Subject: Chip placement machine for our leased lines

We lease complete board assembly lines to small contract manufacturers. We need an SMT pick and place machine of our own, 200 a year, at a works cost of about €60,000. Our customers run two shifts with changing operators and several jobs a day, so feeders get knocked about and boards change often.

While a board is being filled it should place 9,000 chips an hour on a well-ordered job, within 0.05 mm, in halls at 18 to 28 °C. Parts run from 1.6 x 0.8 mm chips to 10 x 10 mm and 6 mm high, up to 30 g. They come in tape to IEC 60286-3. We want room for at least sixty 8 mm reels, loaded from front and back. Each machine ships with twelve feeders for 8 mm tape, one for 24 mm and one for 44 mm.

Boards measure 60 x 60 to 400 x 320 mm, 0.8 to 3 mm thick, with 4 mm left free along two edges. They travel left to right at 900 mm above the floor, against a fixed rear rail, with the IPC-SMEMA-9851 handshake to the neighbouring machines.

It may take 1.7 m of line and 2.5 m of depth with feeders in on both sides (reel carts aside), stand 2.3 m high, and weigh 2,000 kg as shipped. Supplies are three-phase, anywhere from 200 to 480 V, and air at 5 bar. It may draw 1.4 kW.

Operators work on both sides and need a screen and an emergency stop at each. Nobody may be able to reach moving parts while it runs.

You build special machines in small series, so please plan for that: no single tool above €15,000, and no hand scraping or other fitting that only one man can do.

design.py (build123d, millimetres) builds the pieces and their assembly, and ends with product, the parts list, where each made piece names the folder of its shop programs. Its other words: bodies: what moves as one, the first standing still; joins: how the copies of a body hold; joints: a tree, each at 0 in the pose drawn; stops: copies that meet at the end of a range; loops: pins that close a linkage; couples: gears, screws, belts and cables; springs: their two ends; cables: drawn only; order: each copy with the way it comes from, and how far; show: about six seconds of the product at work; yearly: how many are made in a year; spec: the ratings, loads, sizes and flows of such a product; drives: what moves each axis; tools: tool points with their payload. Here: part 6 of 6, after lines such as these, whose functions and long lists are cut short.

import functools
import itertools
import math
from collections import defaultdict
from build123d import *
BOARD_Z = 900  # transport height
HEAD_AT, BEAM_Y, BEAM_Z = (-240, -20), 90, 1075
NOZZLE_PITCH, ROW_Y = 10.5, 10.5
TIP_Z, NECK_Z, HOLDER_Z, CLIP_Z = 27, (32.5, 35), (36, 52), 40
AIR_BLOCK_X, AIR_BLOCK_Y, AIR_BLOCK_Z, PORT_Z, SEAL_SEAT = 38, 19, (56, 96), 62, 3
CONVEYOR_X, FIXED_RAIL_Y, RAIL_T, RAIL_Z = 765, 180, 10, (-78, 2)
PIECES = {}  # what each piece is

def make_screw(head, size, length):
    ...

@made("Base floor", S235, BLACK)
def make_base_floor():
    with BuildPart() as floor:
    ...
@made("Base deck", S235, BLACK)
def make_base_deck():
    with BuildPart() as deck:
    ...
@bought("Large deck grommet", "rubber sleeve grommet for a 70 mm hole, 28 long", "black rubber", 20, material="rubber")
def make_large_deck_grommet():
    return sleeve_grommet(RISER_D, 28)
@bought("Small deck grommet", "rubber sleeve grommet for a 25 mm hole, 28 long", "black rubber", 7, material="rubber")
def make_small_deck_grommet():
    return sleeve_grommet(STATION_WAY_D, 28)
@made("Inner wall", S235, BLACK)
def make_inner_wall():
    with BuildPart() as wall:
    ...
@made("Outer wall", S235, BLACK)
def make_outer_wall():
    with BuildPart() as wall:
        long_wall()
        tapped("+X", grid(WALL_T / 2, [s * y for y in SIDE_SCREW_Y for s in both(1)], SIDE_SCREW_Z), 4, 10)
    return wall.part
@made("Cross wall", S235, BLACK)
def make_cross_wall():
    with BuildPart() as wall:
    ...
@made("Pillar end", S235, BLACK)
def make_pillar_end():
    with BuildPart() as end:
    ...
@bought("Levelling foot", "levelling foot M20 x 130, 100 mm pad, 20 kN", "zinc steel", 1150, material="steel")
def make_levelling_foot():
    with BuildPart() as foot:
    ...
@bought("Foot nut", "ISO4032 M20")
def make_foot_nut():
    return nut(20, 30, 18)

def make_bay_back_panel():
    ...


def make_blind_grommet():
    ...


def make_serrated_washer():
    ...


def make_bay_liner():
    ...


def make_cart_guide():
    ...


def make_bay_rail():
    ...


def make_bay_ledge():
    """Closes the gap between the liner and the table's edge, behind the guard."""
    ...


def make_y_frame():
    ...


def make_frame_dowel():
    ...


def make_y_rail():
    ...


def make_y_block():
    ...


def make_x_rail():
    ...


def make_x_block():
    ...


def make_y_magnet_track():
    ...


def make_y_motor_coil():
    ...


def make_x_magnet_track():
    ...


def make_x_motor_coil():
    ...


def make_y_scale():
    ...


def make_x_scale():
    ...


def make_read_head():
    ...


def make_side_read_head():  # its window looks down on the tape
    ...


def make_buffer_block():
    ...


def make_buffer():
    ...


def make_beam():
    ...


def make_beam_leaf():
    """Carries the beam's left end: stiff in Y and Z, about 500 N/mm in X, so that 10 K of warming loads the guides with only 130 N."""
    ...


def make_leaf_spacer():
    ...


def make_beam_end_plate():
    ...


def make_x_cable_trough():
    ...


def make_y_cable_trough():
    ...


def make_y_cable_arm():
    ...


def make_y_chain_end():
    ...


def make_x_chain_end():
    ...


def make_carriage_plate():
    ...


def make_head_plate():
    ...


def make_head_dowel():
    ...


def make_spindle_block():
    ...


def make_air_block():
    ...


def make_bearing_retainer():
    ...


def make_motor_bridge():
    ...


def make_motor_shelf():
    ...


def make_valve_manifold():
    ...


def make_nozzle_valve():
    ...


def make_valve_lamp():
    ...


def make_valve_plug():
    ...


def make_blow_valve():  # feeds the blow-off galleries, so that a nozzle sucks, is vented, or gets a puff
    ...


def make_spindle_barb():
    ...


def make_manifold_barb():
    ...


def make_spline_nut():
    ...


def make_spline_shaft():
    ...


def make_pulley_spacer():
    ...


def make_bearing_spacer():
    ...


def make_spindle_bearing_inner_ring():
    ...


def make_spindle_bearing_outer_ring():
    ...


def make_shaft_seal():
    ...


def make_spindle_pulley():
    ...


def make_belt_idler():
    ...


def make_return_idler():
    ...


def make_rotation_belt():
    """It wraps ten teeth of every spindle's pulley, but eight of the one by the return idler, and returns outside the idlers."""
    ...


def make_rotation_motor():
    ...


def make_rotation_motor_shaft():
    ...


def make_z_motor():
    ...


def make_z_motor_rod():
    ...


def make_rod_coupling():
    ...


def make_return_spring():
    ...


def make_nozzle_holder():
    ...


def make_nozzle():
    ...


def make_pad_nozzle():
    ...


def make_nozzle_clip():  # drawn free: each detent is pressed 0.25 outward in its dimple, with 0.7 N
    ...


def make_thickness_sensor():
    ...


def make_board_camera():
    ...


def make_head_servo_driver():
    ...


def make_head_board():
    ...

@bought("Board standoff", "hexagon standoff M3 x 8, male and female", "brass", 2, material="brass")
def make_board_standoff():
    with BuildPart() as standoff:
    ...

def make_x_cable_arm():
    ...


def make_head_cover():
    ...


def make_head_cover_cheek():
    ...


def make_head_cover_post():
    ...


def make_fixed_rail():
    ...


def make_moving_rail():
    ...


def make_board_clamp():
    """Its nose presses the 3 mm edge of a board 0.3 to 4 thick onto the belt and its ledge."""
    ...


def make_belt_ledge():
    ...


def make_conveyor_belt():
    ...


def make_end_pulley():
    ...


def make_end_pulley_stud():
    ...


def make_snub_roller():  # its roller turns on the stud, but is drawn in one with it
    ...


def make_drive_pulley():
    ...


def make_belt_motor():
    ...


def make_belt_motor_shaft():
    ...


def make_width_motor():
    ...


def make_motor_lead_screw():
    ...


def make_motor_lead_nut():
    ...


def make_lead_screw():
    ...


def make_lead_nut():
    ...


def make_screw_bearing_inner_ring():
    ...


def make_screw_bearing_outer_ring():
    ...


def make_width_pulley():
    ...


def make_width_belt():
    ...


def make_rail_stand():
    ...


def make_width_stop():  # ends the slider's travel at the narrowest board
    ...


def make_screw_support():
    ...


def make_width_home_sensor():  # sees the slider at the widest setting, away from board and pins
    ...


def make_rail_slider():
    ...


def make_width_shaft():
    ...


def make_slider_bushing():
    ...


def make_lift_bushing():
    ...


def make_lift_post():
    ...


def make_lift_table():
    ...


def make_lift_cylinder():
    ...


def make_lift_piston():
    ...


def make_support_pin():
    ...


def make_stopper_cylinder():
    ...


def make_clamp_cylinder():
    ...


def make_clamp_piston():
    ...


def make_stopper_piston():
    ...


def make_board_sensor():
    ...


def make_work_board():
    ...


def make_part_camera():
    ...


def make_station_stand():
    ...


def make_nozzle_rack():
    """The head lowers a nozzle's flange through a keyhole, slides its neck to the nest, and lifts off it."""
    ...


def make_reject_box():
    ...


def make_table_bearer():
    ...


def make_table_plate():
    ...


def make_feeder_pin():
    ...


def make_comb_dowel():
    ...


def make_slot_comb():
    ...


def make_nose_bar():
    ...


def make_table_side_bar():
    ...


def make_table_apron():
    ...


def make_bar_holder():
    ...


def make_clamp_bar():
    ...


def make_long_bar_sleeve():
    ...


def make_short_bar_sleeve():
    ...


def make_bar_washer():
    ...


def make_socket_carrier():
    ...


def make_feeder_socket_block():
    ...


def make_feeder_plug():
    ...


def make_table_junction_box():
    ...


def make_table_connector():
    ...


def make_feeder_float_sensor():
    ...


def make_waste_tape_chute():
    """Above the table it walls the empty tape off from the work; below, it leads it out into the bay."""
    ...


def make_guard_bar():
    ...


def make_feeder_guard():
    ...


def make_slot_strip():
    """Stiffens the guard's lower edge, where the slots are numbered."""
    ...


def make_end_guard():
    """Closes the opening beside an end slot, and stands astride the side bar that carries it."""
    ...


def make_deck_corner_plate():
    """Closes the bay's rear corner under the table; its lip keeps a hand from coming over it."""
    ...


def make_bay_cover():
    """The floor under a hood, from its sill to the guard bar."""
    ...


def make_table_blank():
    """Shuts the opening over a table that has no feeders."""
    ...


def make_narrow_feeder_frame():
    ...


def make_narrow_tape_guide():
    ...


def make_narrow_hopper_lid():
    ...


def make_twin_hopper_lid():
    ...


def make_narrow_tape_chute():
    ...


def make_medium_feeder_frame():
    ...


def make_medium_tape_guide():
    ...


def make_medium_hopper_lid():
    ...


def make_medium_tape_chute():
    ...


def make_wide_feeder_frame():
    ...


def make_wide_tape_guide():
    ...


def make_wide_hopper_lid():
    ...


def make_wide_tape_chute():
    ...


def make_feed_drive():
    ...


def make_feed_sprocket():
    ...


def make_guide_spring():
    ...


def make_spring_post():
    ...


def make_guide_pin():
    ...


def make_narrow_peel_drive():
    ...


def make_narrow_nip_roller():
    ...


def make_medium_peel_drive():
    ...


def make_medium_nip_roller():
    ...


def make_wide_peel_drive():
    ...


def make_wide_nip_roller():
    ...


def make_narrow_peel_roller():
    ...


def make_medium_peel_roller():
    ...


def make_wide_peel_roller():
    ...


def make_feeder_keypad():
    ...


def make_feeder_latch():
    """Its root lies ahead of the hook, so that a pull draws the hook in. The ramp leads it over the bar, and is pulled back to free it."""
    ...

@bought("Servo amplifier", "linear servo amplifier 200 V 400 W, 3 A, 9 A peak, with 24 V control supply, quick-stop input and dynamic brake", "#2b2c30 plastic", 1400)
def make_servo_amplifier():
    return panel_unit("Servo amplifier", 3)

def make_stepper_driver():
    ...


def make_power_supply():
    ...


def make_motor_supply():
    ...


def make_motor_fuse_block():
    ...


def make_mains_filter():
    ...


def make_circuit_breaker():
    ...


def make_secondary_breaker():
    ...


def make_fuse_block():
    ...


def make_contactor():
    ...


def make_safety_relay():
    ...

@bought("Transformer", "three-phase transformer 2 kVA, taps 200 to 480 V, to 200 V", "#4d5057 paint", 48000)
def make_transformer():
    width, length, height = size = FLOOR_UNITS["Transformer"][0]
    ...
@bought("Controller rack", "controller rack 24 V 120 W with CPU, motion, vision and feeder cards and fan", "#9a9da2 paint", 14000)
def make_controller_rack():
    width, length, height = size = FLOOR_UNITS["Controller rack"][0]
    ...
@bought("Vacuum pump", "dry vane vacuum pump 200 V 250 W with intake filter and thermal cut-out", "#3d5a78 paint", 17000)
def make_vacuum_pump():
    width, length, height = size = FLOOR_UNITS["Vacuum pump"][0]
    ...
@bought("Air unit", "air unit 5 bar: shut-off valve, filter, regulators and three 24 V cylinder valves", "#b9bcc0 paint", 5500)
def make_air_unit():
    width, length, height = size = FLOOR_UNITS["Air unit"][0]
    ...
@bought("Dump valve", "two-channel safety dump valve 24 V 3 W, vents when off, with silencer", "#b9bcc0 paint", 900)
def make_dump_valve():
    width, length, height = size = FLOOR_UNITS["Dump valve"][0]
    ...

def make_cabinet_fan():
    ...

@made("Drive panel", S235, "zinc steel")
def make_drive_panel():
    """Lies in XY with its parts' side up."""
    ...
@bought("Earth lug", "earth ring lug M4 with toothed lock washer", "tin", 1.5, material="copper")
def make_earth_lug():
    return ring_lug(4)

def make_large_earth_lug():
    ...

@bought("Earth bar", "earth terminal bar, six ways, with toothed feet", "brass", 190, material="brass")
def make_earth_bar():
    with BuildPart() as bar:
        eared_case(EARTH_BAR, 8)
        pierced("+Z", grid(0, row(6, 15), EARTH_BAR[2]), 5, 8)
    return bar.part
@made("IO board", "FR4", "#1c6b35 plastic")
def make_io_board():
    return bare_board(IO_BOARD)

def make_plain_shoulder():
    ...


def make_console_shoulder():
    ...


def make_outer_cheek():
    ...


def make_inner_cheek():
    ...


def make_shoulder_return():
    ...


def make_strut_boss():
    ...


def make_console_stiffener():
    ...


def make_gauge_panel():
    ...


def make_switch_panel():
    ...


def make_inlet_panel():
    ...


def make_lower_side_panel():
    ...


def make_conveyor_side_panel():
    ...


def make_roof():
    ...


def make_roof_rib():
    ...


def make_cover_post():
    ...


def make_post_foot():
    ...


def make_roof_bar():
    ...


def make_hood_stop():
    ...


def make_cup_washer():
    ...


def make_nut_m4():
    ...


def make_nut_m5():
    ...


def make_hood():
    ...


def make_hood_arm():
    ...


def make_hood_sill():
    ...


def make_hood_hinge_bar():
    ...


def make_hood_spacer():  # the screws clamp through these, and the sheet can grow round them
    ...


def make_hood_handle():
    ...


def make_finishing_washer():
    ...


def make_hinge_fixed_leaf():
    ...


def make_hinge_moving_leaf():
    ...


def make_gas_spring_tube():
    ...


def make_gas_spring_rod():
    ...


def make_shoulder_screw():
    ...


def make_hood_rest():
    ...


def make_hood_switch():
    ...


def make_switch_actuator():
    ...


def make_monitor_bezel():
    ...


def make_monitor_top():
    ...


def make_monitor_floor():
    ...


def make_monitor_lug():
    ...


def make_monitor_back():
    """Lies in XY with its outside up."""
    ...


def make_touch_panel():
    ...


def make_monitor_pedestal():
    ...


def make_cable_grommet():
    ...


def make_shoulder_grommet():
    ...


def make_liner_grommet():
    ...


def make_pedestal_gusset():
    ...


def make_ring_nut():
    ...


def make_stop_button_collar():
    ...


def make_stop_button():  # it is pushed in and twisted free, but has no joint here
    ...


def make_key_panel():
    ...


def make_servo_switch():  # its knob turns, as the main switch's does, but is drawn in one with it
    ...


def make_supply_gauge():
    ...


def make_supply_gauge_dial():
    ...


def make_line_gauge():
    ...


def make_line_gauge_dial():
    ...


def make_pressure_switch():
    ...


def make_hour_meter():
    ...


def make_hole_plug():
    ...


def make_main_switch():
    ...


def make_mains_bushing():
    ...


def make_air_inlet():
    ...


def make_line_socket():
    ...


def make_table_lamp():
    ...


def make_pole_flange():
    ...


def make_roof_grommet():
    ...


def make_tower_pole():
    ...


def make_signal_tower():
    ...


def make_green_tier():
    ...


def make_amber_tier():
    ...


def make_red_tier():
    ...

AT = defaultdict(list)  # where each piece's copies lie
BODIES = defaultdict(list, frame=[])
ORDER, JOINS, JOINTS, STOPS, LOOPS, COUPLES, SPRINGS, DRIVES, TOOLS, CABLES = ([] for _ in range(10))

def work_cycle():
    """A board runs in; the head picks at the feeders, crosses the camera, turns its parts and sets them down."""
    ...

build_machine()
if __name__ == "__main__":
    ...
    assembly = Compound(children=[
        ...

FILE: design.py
        AT["Stepper driver"][0] * make_stepper_driver(),  # Stepper driver-1
        AT["Power supply"][0] * make_power_supply(),  # Power supply-1
        AT["Mains filter"][0] * make_mains_filter(),  # Mains filter-1
        AT["Circuit breaker"][0] * make_circuit_breaker(),  # Circuit breaker-1
        *[at * make_contactor() for at in AT["Contactor"]],  # Contactor
        AT["Safety relay"][0] * make_safety_relay(),  # Safety relay-1
        AT["Secondary breaker"][0] * make_secondary_breaker(),  # Secondary breaker-1
        AT["Fuse block"][0] * make_fuse_block(),  # Fuse block-1
        AT["Motor supply"][0] * make_motor_supply(),  # Motor supply-1
        AT["Motor fuse block"][0] * make_motor_fuse_block(),  # Motor fuse block-1
        *[at * make_lift_bushing() for at in AT["Lift bushing"]],  # Lift bushing
        AT["Lift cylinder"][0] * make_lift_cylinder(),  # Lift cylinder-1
        AT["Lift piston"][0] * make_lift_piston(),  # Lift piston-1
        AT["Lift table"][0] * make_lift_table(),  # Lift table-1
        *[at * make_lift_post() for at in AT["Lift post"]],  # Lift post
        *[at * make_support_pin() for at in AT["Support pin"]],  # Support pin
        *[at * make_rail_stand() for at in AT["Rail stand"]],  # Rail stand
        *[at * make_width_stop() for at in AT["Width stop"]],  # Width stop
        *[at * make_screw_support() for at in AT["Screw support"]],  # Screw support
        AT["Width home sensor"][0] * make_width_home_sensor(),  # Width home sensor-1
        *[at * make_rail_slider() for at in AT["Rail slider"]],  # Rail slider
        *[at * make_slider_bushing() for at in AT["Slider bushing"]],  # Slider bushing
        AT["Motor lead nut"][0] * make_motor_lead_nut(),  # Motor lead nut-1
        *[at * make_width_shaft() for at in AT["Width shaft"]],  # Width shaft
        AT["Width motor"][0] * make_width_motor(),  # Width motor-1
        AT["Motor lead screw"][0] * make_motor_lead_screw(),  # Motor lead screw-1
        *[at * make_screw_bearing_inner_ring() for at in AT["Screw bearing inner ring"]],  # Screw bearing inner ring
        *[at * make_screw_bearing_outer_ring() for at in AT["Screw bearing outer ring"]],  # Screw bearing outer ring
        *[at * make_width_pulley() for at in AT["Width pulley"]],  # Width pulley
        AT["Lead nut"][0] * make_lead_nut(),  # Lead nut-1
        AT["Lead screw"][0] * make_lead_screw(),  # Lead screw-1
        AT["Width belt"][0] * make_width_belt(),  # Width belt-1
        AT["Fixed rail"][0] * make_fixed_rail(),  # Fixed rail-1
        *[at * make_belt_ledge() for at in AT["Belt ledge"]],  # Belt ledge
        *[at * make_belt_motor() for at in AT["Belt motor"]],  # Belt motor
        *[at * make_belt_motor_shaft() for at in AT["Belt motor shaft"]],  # Belt motor shaft
        *[at * make_drive_pulley() for at in AT["Drive pulley"]],  # Drive pulley
        *[at * make_snub_roller() for at in AT["Snub roller"]],  # Snub roller
        *[at * make_end_pulley() for at in AT["End pulley"]],  # End pulley
        *[at * make_end_pulley_stud() for at in AT["End pulley stud"]],  # End pulley stud
        *[at * make_conveyor_belt() for at in AT["Conveyor belt"]],  # Conveyor belt
        *[at * make_clamp_cylinder() for at in AT["Clamp cylinder"]],  # Clamp cylinder
        *[at * make_clamp_piston() for at in AT["Clamp piston"]],  # Clamp piston
        *[at * make_board_clamp() for at in AT["Board clamp"]],  # Board clamp
        AT["Stopper cylinder"][0] * make_stopper_cylinder(),  # Stopper cylinder-1
        AT["Stopper piston"][0] * make_stopper_piston(),  # Stopper piston-1
        *[at * make_board_sensor() for at in AT["Board sensor"]],  # Board sensor
        AT["Moving rail"][0] * make_moving_rail(),  # Moving rail-1
        *[at * make_part_camera() for at in AT["Part camera"]],  # Part camera
        *[at * make_station_stand() for at in AT["Station stand"]],  # Station stand
        AT["Nozzle rack"][0] * make_nozzle_rack(),  # Nozzle rack-1
        *[at * make_nozzle() for at in AT["Nozzle"]],  # Nozzle
        *[at * make_pad_nozzle() for at in AT["Pad nozzle"]],  # Pad nozzle
        AT["Reject box"][0] * make_reject_box(),  # Reject box-1
        *[at * make_bay_back_panel() for at in AT["Bay back panel"]],  # Bay back panel
        *[at * make_serrated_washer() for at in AT["Serrated washer"]],  # Serrated washer
        *[at * make_blind_grommet() for at in AT["Blind grommet"]],  # Blind grommet
        *[at * make_bay_liner() for at in AT["Bay liner"]],  # Bay liner
        *[at * make_liner_grommet() for at in AT["Liner grommet"]],  # Liner grommet
        *[at * make_bay_rail() for at in AT["Bay rail"]],  # Bay rail
        *[at * make_bay_ledge() for at in AT["Bay ledge"]],  # Bay ledge
        *[at * make_cart_guide() for at in AT["Cart guide"]],  # Cart guide
        *[at * make_table_bearer() for at in AT["Table bearer"]],  # Table bearer
        *[at * make_deck_corner_plate() for at in AT["Deck corner plate"]],  # Deck corner plate
        *[at * make_table_plate() for at in AT["Table plate"]],  # Table plate
        *[at * make_feeder_pin() for at in AT["Feeder pin"]],  # Feeder pin
        *[at * make_slot_comb() for at in AT["Slot comb"]],  # Slot comb
        *[at * make_comb_dowel() for at in AT["Comb dowel"]],  # Comb dowel
        *[at * make_nose_bar() for at in AT["Nose bar"]],  # Nose bar
        *[at * make_table_side_bar() for at in AT["Table side bar"]],  # Table side bar
        *[at * make_feeder_float_sensor() for at in AT["Feeder float sensor"]],  # Feeder float sensor
        *[at * make_table_connector() for at in AT["Table connector"]],  # Table connector
        *[at * make_end_guard() for at in AT["End guard"]],  # End guard
        *[at * make_waste_tape_chute() for at in AT["Waste tape chute"]],  # Waste tape chute
        *[at * make_table_apron() for at in AT["Table apron"]],  # Table apron
        *[at * make_bar_holder() for at in AT["Bar holder"]],  # Bar holder
        *[at * make_short_bar_sleeve() for at in AT["Short bar sleeve"]],  # Short bar sleeve
        *[at * make_long_bar_sleeve() for at in AT["Long bar sleeve"]],  # Long bar sleeve
        *[at * make_clamp_bar() for at in AT["Clamp bar"]],  # Clamp bar
        *[at * make_bar_washer() for at in AT["Bar washer"]],  # Bar washer
        *[at * make_socket_carrier() for at in AT["Socket carrier"]],  # Socket carrier
        *[at * make_feeder_socket_block() for at in AT["Feeder socket block"]],  # Feeder socket block
        *[at * make_table_junction_box() for at in AT["Table junction box"]],  # Table junction box
        *[at * make_frame_dowel() for at in AT["Frame dowel"]],  # Frame dowel
        *[at * make_y_frame() for at in AT["Y frame"]],  # Y frame
        *[at * make_y_rail() for at in AT["Y rail"]],  # Y rail
        *[at * make_y_block() for at in AT["Y block"]],  # Y block
        *[at * make_y_scale() for at in AT["Y scale"]],  # Y scale
        *[at * make_y_magnet_track() for at in AT["Y magnet track"]],  # Y magnet track
        *[at * make_buffer_block() for at in AT["Buffer block"]],  # Buffer block
        *[at * make_buffer() for at in AT["Buffer"]],  # Buffer
        AT["Beam"][0] * make_beam(),  # Beam-1
        AT["X magnet track"][0] * make_x_magnet_track(),  # X magnet track-1
        *[at * make_x_rail() for at in AT["X rail"]],  # X rail
        *[at * make_x_block() for at in AT["X block"]],  # X block
        AT["X scale"][0] * make_x_scale(),  # X scale-1
        AT["Beam leaf"][0] * make_beam_leaf(),  # Beam leaf-1
        *[at * make_leaf_spacer() for at in AT["Leaf spacer"]],  # Leaf spacer
        *[at * make_beam_end_plate() for at in AT["Beam end plate"]],  # Beam end plate
        AT["Y cable arm"][0] * make_y_cable_arm(),  # Y cable arm-1
        *[at * make_y_chain_end() for at in AT["Y chain end"]],  # Y chain end
        *[at * make_nut_m4() for at in AT["Nut M4"]],  # Nut M4
        AT["X cable trough"][0] * make_x_cable_trough(),  # X cable trough-1
        *[at * make_x_chain_end() for at in AT["X chain end"]],  # X chain end
        *[at * make_y_motor_coil() for at in AT["Y motor coil"]],  # Y motor coil
        *[at * make_read_head() for at in AT["Read head"]],  # Read head
        AT["Carriage plate"][0] * make_carriage_plate(),  # Carriage plate-1
        AT["X motor coil"][0] * make_x_motor_coil(),  # X motor coil-1
        AT["Side read head"][0] * make_side_read_head(),  # Side read head-1
        AT["Board camera"][0] * make_board_camera(),  # Board camera-1
        *[at * make_head_dowel() for at in AT["Head dowel"]],  # Head dowel
        AT["Spindle block"][0] * make_spindle_block(),  # Spindle block-1
        *[at * make_spindle_bearing_inner_ring() for at in AT["Spindle bearing inner ring"]],  # Spindle bearing inner ring
        *[at * make_spindle_bearing_outer_ring() for at in AT["Spindle bearing outer ring"]],  # Spindle bearing outer ring
        *[at * make_bearing_spacer() for at in AT["Bearing spacer"]],  # Bearing spacer
        AT["Air block"][0] * make_air_block(),  # Air block-1
        *[at * make_shaft_seal() for at in AT["Shaft seal"]],  # Shaft seal
        AT["Bearing retainer"][0] * make_bearing_retainer(),  # Bearing retainer-1
        *[at * make_spline_nut() for at in AT["Spline nut"]],  # Spline nut
        *[at * make_spindle_pulley() for at in AT["Spindle pulley"]],  # Spindle pulley
        *[at * make_pulley_spacer() for at in AT["Pulley spacer"]],  # Pulley spacer
        *[at * make_belt_idler() for at in AT["Belt idler"]],  # Belt idler
        *[at * make_return_idler() for at in AT["Return idler"]],  # Return idler
        *[at * make_rotation_belt() for at in AT["Rotation belt"]],  # Rotation belt
        *[at * make_motor_bridge() for at in AT["Motor bridge"]],  # Motor bridge
        *[at * make_rotation_motor() for at in AT["Rotation motor"]],  # Rotation motor
        *[at * make_rotation_motor_shaft() for at in AT["Rotation motor shaft"]],  # Rotation motor shaft
        *[at * make_spindle_barb() for at in AT["Spindle barb"]],  # Spindle barb
        *[at * make_valve_manifold() for at in AT["Valve manifold"]],  # Valve manifold
        *[at * make_manifold_barb() for at in AT["Manifold barb"]],  # Manifold barb
        *[at * make_nozzle_valve() for at in AT["Nozzle valve"]],  # Nozzle valve
        *[at * make_valve_plug() for at in AT["Valve plug"]],  # Valve plug
        *[at * make_valve_lamp() for at in AT["Valve lamp"]],  # Valve lamp
        *[at * make_spline_shaft() for at in AT["Spline shaft"]],  # Spline shaft
        *[at * make_nozzle_holder() for at in AT["Nozzle holder"]],  # Nozzle holder
        *[at * make_nozzle_clip() for at in AT["Nozzle clip"]],  # Nozzle clip
        *[at * make_return_spring() for at in AT["Return spring"]],  # Return spring
        *[at * make_rod_coupling() for at in AT["Rod coupling"]],  # Rod coupling
        AT["Motor shelf"][0] * make_motor_shelf(),  # Motor shelf-1
        *[at * make_z_motor() for at in AT["Z motor"]],  # Z motor
        AT["Head plate"][0] * make_head_plate(),  # Head plate-1
        AT["Blow valve"][0] * make_blow_valve(),  # Blow valve-1
        *[at * make_z_motor_rod() for at in AT["Z motor rod"]],  # Z motor rod
        *[at * make_thickness_sensor() for at in AT["Thickness sensor"]],  # Thickness sensor
        AT["X cable arm"][0] * make_x_cable_arm(),  # X cable arm-1
        AT["Head servo driver"][0] * make_head_servo_driver(),  # Head servo driver-1
        AT["Head board"][0] * make_head_board(),  # Head board-1
        *[at * make_head_cover_post() for at in AT["Head cover post"]],  # Head cover post
        AT["Head cover"][0] * make_head_cover(),  # Head cover-1
        *[at * make_head_cover_cheek() for at in AT["Head cover cheek"]],  # Head cover cheek
        *[at * make_cup_washer() for at in AT["Cup washer"]],  # Cup washer
        *[at * make_guard_bar() for at in AT["Guard bar"]],  # Guard bar
        *[at * make_feeder_guard() for at in AT["Feeder guard"]],  # Feeder guard
        *[at * make_slot_strip() for at in AT["Slot strip"]],  # Slot strip
        *[at * make_roof_bar() for at in AT["Roof bar"]],  # Roof bar
        *[at * make_cover_post() for at in AT["Cover post"]],  # Cover post
        *[at * make_post_foot() for at in AT["Post foot"]],  # Post foot
        *[at * make_switch_panel() for at in AT["Switch panel"]],  # Switch panel
        AT["Hole plug"][0] * make_hole_plug(),  # Hole plug-1
        *[at * make_nut_m5() for at in AT["Nut M5"]],  # Nut M5
        AT["Gauge panel"][0] * make_gauge_panel(),  # Gauge panel-1
        AT["Supply gauge"][0] * make_supply_gauge(),  # Supply gauge-1
        AT["Supply gauge dial"][0] * make_supply_gauge_dial(),  # Supply gauge dial-1
        *[at * make_line_gauge() for at in AT["Line gauge"]],  # Line gauge
        *[at * make_line_gauge_dial() for at in AT["Line gauge dial"]],  # Line gauge dial
        AT["Pressure switch"][0] * make_pressure_switch(),  # Pressure switch-1
        AT["Hour meter"][0] * make_hour_meter(),  # Hour meter-1
        AT["Table blank"][0] * make_table_blank(),  # Table blank-1
        AT["Main switch"][0] * make_main_switch(),  # Main switch-1
        AT["Large earth lug"][0] * make_large_earth_lug(),  # Large earth lug-1
        AT["Inlet panel"][0] * make_inlet_panel(),  # Inlet panel-1
        AT["Mains bushing"][0] * make_mains_bushing(),  # Mains bushing-1
        AT["Air inlet"][0] * make_air_inlet(),  # Air inlet-1
        *[at * make_ring_nut() for at in AT["Ring nut"]],  # Ring nut
        *[at * make_line_socket() for at in AT["Line socket"]],  # Line socket
        AT["Y cable trough"][0] * make_y_cable_trough(),  # Y cable trough-1
        AT["Roof"][0] * make_roof(),  # Roof-1
        *[at * make_roof_rib() for at in AT["Roof rib"]],  # Roof rib
        *[at * make_hood_stop() for at in AT["Hood stop"]],  # Hood stop
        *[at * make_table_lamp() for at in AT["Table lamp"]],  # Table lamp
        AT["Roof grommet"][0] * make_roof_grommet(),  # Roof grommet-1
        AT["Pole flange"][0] * make_pole_flange(),  # Pole flange-1
        AT["Tower pole"][0] * make_tower_pole(),  # Tower pole-1
        AT["Signal tower"][0] * make_signal_tower(),  # Signal tower-1
        AT["Green tier"][0] * make_green_tier(),  # Green tier-1
        AT["Amber tier"][0] * make_amber_tier(),  # Amber tier-1
        AT["Red tier"][0] * make_red_tier(),  # Red tier-1
        *[at * make_plain_shoulder() for at in AT["Plain shoulder"]],  # Plain shoulder

        *[at * make_inner_cheek() for at in AT["Inner cheek"]],  # Inner cheek
        *[at * make_strut_boss() for at in AT["Strut boss"]],  # Strut boss
        *[at * make_shoulder_return() for at in AT["Shoulder return"]],  # Shoulder return
        *[at * make_outer_cheek() for at in AT["Outer cheek"]],  # Outer cheek
        *[at * make_hood_switch() for at in AT["Hood switch"]],  # Hood switch
        *[at * make_hood_rest() for at in AT["Hood rest"]],  # Hood rest
        *[at * make_console_shoulder() for at in AT["Console shoulder"]],  # Console shoulder
        *[at * make_monitor_pedestal() for at in AT["Monitor pedestal"]],  # Monitor pedestal
        *[at * make_pedestal_gusset() for at in AT["Pedestal gusset"]],  # Pedestal gusset
        *[at * make_cable_grommet() for at in AT["Cable grommet"]],  # Cable grommet
        *[at * make_console_stiffener() for at in AT["Console stiffener"]],  # Console stiffener
        *[at * make_shoulder_grommet() for at in AT["Shoulder grommet"]],  # Shoulder grommet
        *[at * make_key_panel() for at in AT["Key panel"]],  # Key panel
        *[at * make_stop_button_collar() for at in AT["Stop button collar"]],  # Stop button collar
        *[at * make_stop_button() for at in AT["Stop button"]],  # Stop button
        *[at * make_servo_switch() for at in AT["Servo switch"]],  # Servo switch
        *[at * make_monitor_bezel() for at in AT["Monitor bezel"]],  # Monitor bezel
        *[at * make_monitor_floor() for at in AT["Monitor floor"]],  # Monitor floor
        *[at * make_monitor_top() for at in AT["Monitor top"]],  # Monitor top
        *[at * make_monitor_lug() for at in AT["Monitor lug"]],  # Monitor lug
        *[at * make_monitor_back() for at in AT["Monitor back"]],  # Monitor back
        *[at * make_touch_panel() for at in AT["Touch panel"]],  # Touch panel
        *[at * make_hood_sill() for at in AT["Hood sill"]],  # Hood sill
        *[at * make_hood_arm() for at in AT["Hood arm"]],  # Hood arm
        *[at * make_hood_hinge_bar() for at in AT["Hood hinge bar"]],  # Hood hinge bar
        *[at * make_switch_actuator() for at in AT["Switch actuator"]],  # Switch actuator
        *[at * make_hood() for at in AT["Hood"]],  # Hood
        *[at * make_hood_spacer() for at in AT["Hood spacer"]],  # Hood spacer
        *[at * make_finishing_washer() for at in AT["Finishing washer"]],  # Finishing washer
        *[at * make_hood_handle() for at in AT["Hood handle"]],  # Hood handle
        *[at * make_hinge_moving_leaf() for at in AT["Hinge moving leaf"]],  # Hinge moving leaf
        *[at * make_hinge_fixed_leaf() for at in AT["Hinge fixed leaf"]],  # Hinge fixed leaf
        *[at * make_gas_spring_tube() for at in AT["Gas spring tube"]],  # Gas spring tube
        *[at * make_gas_spring_rod() for at in AT["Gas spring rod"]],  # Gas spring rod
        *[at * make_shoulder_screw() for at in AT["Shoulder screw"]],  # Shoulder screw
        *[at * make_bay_cover() for at in AT["Bay cover"]],  # Bay cover
        *[at * make_lower_side_panel() for at in AT["Lower side panel"]],  # Lower side panel
        *[at * make_cabinet_fan() for at in AT["Cabinet fan"]],  # Cabinet fan
        *[at * make_conveyor_side_panel() for at in AT["Conveyor side panel"]],  # Conveyor side panel
        *[at * make_narrow_feeder_frame() for at in AT["Narrow feeder frame"]],  # Narrow feeder frame
        *[at * make_feed_drive() for at in AT["Feed drive"]],  # Feed drive
        *[at * make_feed_sprocket() for at in AT["Feed sprocket"]],  # Feed sprocket
        *[at * make_narrow_peel_drive() for at in AT["Narrow peel drive"]],  # Narrow peel drive
        *[at * make_narrow_nip_roller() for at in AT["Narrow nip roller"]],  # Narrow nip roller
        *[at * make_spring_post() for at in AT["Spring post"]],  # Spring post
        *[at * make_narrow_tape_guide() for at in AT["Narrow tape guide"]],  # Narrow tape guide
        *[at * make_guide_pin() for at in AT["Guide pin"]],  # Guide pin
        *[at * make_guide_spring() for at in AT["Guide spring"]],  # Guide spring
        *[at * make_narrow_peel_roller() for at in AT["Narrow peel roller"]],  # Narrow peel roller
        *[at * make_feeder_keypad() for at in AT["Feeder keypad"]],  # Feeder keypad
        *[at * make_narrow_hopper_lid() for at in AT["Narrow hopper lid"]],  # Narrow hopper lid
        *[at * make_narrow_tape_chute() for at in AT["Narrow tape chute"]],  # Narrow tape chute
        *[at * make_feeder_latch() for at in AT["Feeder latch"]],  # Feeder latch
        *[at * make_feeder_plug() for at in AT["Feeder plug"]],  # Feeder plug
        *[at * make_twin_hopper_lid() for at in AT["Twin hopper lid"]],  # Twin hopper lid
        AT["Wide feeder frame"][0] * make_wide_feeder_frame(),  # Wide feeder frame-1
        AT["Wide peel drive"][0] * make_wide_peel_drive(),  # Wide peel drive-1
        AT["Wide nip roller"][0] * make_wide_nip_roller(),  # Wide nip roller-1
        AT["Wide tape guide"][0] * make_wide_tape_guide(),  # Wide tape guide-1
        AT["Wide peel roller"][0] * make_wide_peel_roller(),  # Wide peel roller-1
        AT["Wide hopper lid"][0] * make_wide_hopper_lid(),  # Wide hopper lid-1
        AT["Wide tape chute"][0] * make_wide_tape_chute(),  # Wide tape chute-1
        AT["Medium feeder frame"][0] * make_medium_feeder_frame(),  # Medium feeder frame-1
        AT["Medium peel drive"][0] * make_medium_peel_drive(),  # Medium peel drive-1
        AT["Medium nip roller"][0] * make_medium_nip_roller(),  # Medium nip roller-1
        AT["Medium tape guide"][0] * make_medium_tape_guide(),  # Medium tape guide-1
        AT["Medium peel roller"][0] * make_medium_peel_roller(),  # Medium peel roller-1
        AT["Medium hopper lid"][0] * make_medium_hopper_lid(),  # Medium hopper lid-1
        AT["Medium tape chute"][0] * make_medium_tape_chute(),  # Medium tape chute-1
        AT["Work board"][0] * make_work_board(),  # Work board-1
        *[at * make_screw("Button", 3, 6) for at in AT["Button screw M3x6"]],  # Button screw M3x6
        *[at * make_screw("Button", 3, 6) for at in AT["Button screw M3x6, thread lock"]],  # Button screw M3x6, thread lock
        *[at * make_screw("Button", 4, 8) for at in AT["Button screw M4x8"]],  # Button screw M4x8
        *[at * make_screw("Button", 4, 8) for at in AT["Button screw M4x8, thread lock"]],  # Button screw M4x8, thread lock
        *[at * make_screw("Button", 4, 12) for at in AT["Button screw M4x12"]],  # Button screw M4x12
        *[at * make_screw("Button", 4, 12) for at in AT["Button screw M4x12, thread lock"]],  # Button screw M4x12, thread lock
        *[at * make_screw("Button", 4, 16) for at in AT["Button screw M4x16"]],  # Button screw M4x16
        *[at * make_screw("Button", 4, 20) for at in AT["Button screw M4x20"]],  # Button screw M4x20
        *[at * make_screw("Button", 5, 10) for at in AT["Button screw M5x10"]],  # Button screw M5x10
        *[at * make_screw("Cap", 2, 20) for at in AT["Cap screw M2x20, thread lock"]],  # Cap screw M2x20, thread lock
        *[at * make_screw("Cap", 3, 8) for at in AT["Cap screw M3x8, thread lock"]],  # Cap screw M3x8, thread lock
        *[at * make_screw("Cap", 3, 12) for at in AT["Cap screw M3x12, thread lock"]],  # Cap screw M3x12, thread lock
        *[at * make_screw("Cap", 3, 16) for at in AT["Cap screw M3x16, thread lock"]],  # Cap screw M3x16, thread lock
        *[at * make_screw("Cap", 3, 20) for at in AT["Cap screw M3x20, thread lock"]],  # Cap screw M3x20, thread lock
        *[at * make_screw("Cap", 3, 25) for at in AT["Cap screw M3x25, thread lock"]],  # Cap screw M3x25, thread lock
        *[at * make_screw("Cap", 3, 30) for at in AT["Cap screw M3x30, thread lock"]],  # Cap screw M3x30, thread lock
        *[at * make_screw("Cap", 4, 8) for at in AT["Cap screw M4x8, thread lock"]],  # Cap screw M4x8, thread lock
        *[at * make_screw("Cap", 4, 12) for at in AT["Cap screw M4x12, thread lock"]],  # Cap screw M4x12, thread lock
        *[at * make_screw("Cap", 4, 16) for at in AT["Cap screw M4x16, thread lock"]],  # Cap screw M4x16, thread lock
        *[at * make_screw("Cap", 4, 20) for at in AT["Cap screw M4x20, thread lock"]],  # Cap screw M4x20, thread lock
        *[at * make_screw("Cap", 4, 50) for at in AT["Cap screw M4x50, thread lock"]],  # Cap screw M4x50, thread lock
        *[at * make_screw("Cap", 5, 12) for at in AT["Cap screw M5x12, thread lock"]],  # Cap screw M5x12, thread lock
        *[at * make_screw("Cap", 5, 16) for at in AT["Cap screw M5x16"]],  # Cap screw M5x16
        *[at * make_screw("Cap", 5, 16) for at in AT["Cap screw M5x16, thread lock"]],  # Cap screw M5x16, thread lock
        *[at * make_screw("Cap", 5, 20) for at in AT["Cap screw M5x20, thread lock"]],  # Cap screw M5x20, thread lock
        *[at * make_screw("Cap", 6, 16) for at in AT["Cap screw M6x16, thread lock"]],  # Cap screw M6x16, thread lock
        *[at * make_screw("Cap", 6, 20) for at in AT["Cap screw M6x20, thread lock"]],  # Cap screw M6x20, thread lock
        *[at * make_screw("Cap", 6, 25) for at in AT["Cap screw M6x25, thread lock"]],  # Cap screw M6x25, thread lock
        *[at * make_screw("Cap", 6, 30) for at in AT["Cap screw M6x30, thread lock"]],  # Cap screw M6x30, thread lock
        *[at * make_screw("Cap", 6, 50) for at in AT["Cap screw M6x50, thread lock"]],  # Cap screw M6x50, thread lock
        *[at * make_screw("Cap", 6, 60) for at in AT["Cap screw M6x60, thread lock"]],  # Cap screw M6x60, thread lock
        *[at * make_screw("Cap", 8, 20) for at in AT["Cap screw M8x20, thread lock"]],  # Cap screw M8x20, thread lock
        *[at * make_screw("Cap", 8, 25) for at in AT["Cap screw M8x25, thread lock"]],  # Cap screw M8x25, thread lock
        *[at * make_screw("Cap", 8, 30) for at in AT["Cap screw M8x30, thread lock"]],  # Cap screw M8x30, thread lock
        *[at * make_screw("Cap", 8, 80) for at in AT["Cap screw M8x80, thread lock"]],  # Cap screw M8x80, thread lock
        *[at * make_screw("Cap", 12, 45) for at in AT["Cap screw M12x45, thread lock"]],  # Cap screw M12x45, thread lock
        *[at * make_screw("Cap", 12, 55) for at in AT["Cap screw M12x55, thread lock"]],  # Cap screw M12x55, thread lock
        *[at * make_screw("Countersunk", 3, 10) for at in AT["Countersunk screw M3x10, thread lock"]],  # Countersunk screw M3x10, thread lock
        *[at * make_screw("Countersunk", 6, 20) for at in AT["Countersunk screw M6x20, thread lock"]],  # Countersunk screw M6x20, thread lock
        *[at * make_screw("Countersunk", 8, 30) for at in AT["Countersunk screw M8x30, thread lock"]],  # Countersunk screw M8x30, thread lock
        AT["Set screw M4x5"][0] * make_screw("Set", 4, 5),  # Set screw M4x5-1
        *[at * make_screw("Set", 4, 5) for at in AT["Set screw M4x5, thread lock"]],  # Set screw M4x5, thread lock
        *[at * make_screw("Set", 5, 5) for at in AT["Set screw M5x5, thread lock"]],  # Set screw M5x5, thread lock
        *[at * make_screw("Set", 5, 12) for at in AT["Set screw M5x12, thread lock"]],  # Set screw M5x12, thread lock
    ])

product = {
    "name": "SMT pick and place machine, single gantry",
    "yearly": 200,
    "pieces": PIECES, "bodies": BODIES, "joins": JOINS, "joints": JOINTS, "stops": STOPS, "loops": LOOPS, "couples": COUPLES,
    "springs": SPRINGS, "drives": DRIVES, "tools": TOOLS, "order": ORDER,
    # Rails
    #   Mains, 3 x 200 to 480 V, 1.4 kVA: bushing, main switch, 10 A breaker, filter, transformer; 4 x 2.5 mm2, earth on the base and, by two bars, on covers, beam and head.
    #   200 V from the transformer, by a 6 A breaker: the vacuum pump, the control supply and, through both contactors, the three servo amplifiers (9 A peak each, 4 x 1.5 mm2) and the motor supply.
    #   24 V control, 25 A (14 A taken), by the fuse block: rack with monitors, cameras and the logic of head and feeders 16 A; IO board 2 A; logic of amplifiers and stepper driver 4 A; safety relay, its coils and each fan 1 A.
    #   24 V motors, 40 A, 60 A peak (22 A rated and 53 A peak taken), by the motor fuse block and one pole each of the third contactor: head 25 A, steppers 8 A, feeder tables 10 A.
    # Drivers and inputs
    #   Y coils and X coil: one amplifier each, by the Y chain and the X chain; the three read heads return in the same cables, and keep counting on the control supply through a stop.
    #   Z motors and rotation motors with their encoders: head servo driver, by the head cable (2 x 4 mm2); its serial link and logic supply come from the rack.
    #   Nozzle valves, blow valve, vacuum sensors, thickness sensor: head board. Cameras, touch panels, keys, feeder bus and line sockets: controller rack.
    #   Belt and width motors: stepper driver. Cylinder valves and reed switches, board, float and width home sensors, tower, lamps and the safety relay's monitor contact: IO board.
    #   Stop buttons and hood switches: both channels of the safety relay; either servo switch resets it, through the contactors' mirror contacts.
    #   Its instant contacts call the amplifiers' quick stop (Y: 0.06 s, 45 mm) and drop the third contactor and the dump valve, which vents all cylinders.
    #   Its delayed contacts drop both 200 V contactors; the amplifiers then short their coils. No axis has a holding brake.
    "cables": CABLES,
    "show": work_cycle(),
    "spec": {"grams": 1720000 + 40000,
             "size": [2 * CONVEYOR_X, None, None], "volts": 200, "watts": 1400,
             "flows": [{"of": "air", "bar": 0.8, "bore": 1.2, "in": [HEAD_AT[0] + NOZZLE_PITCH / 2, HEAD_AT[1] - AIR_BLOCK_Y - 5, BOARD_Z + PORT_Z],
                        "out": [HEAD_AT[0] + NOZZLE_PITCH / 2, HEAD_AT[1] - ROW_Y, BOARD_Z + HOLDER_Z[0] + 1]}]},
}
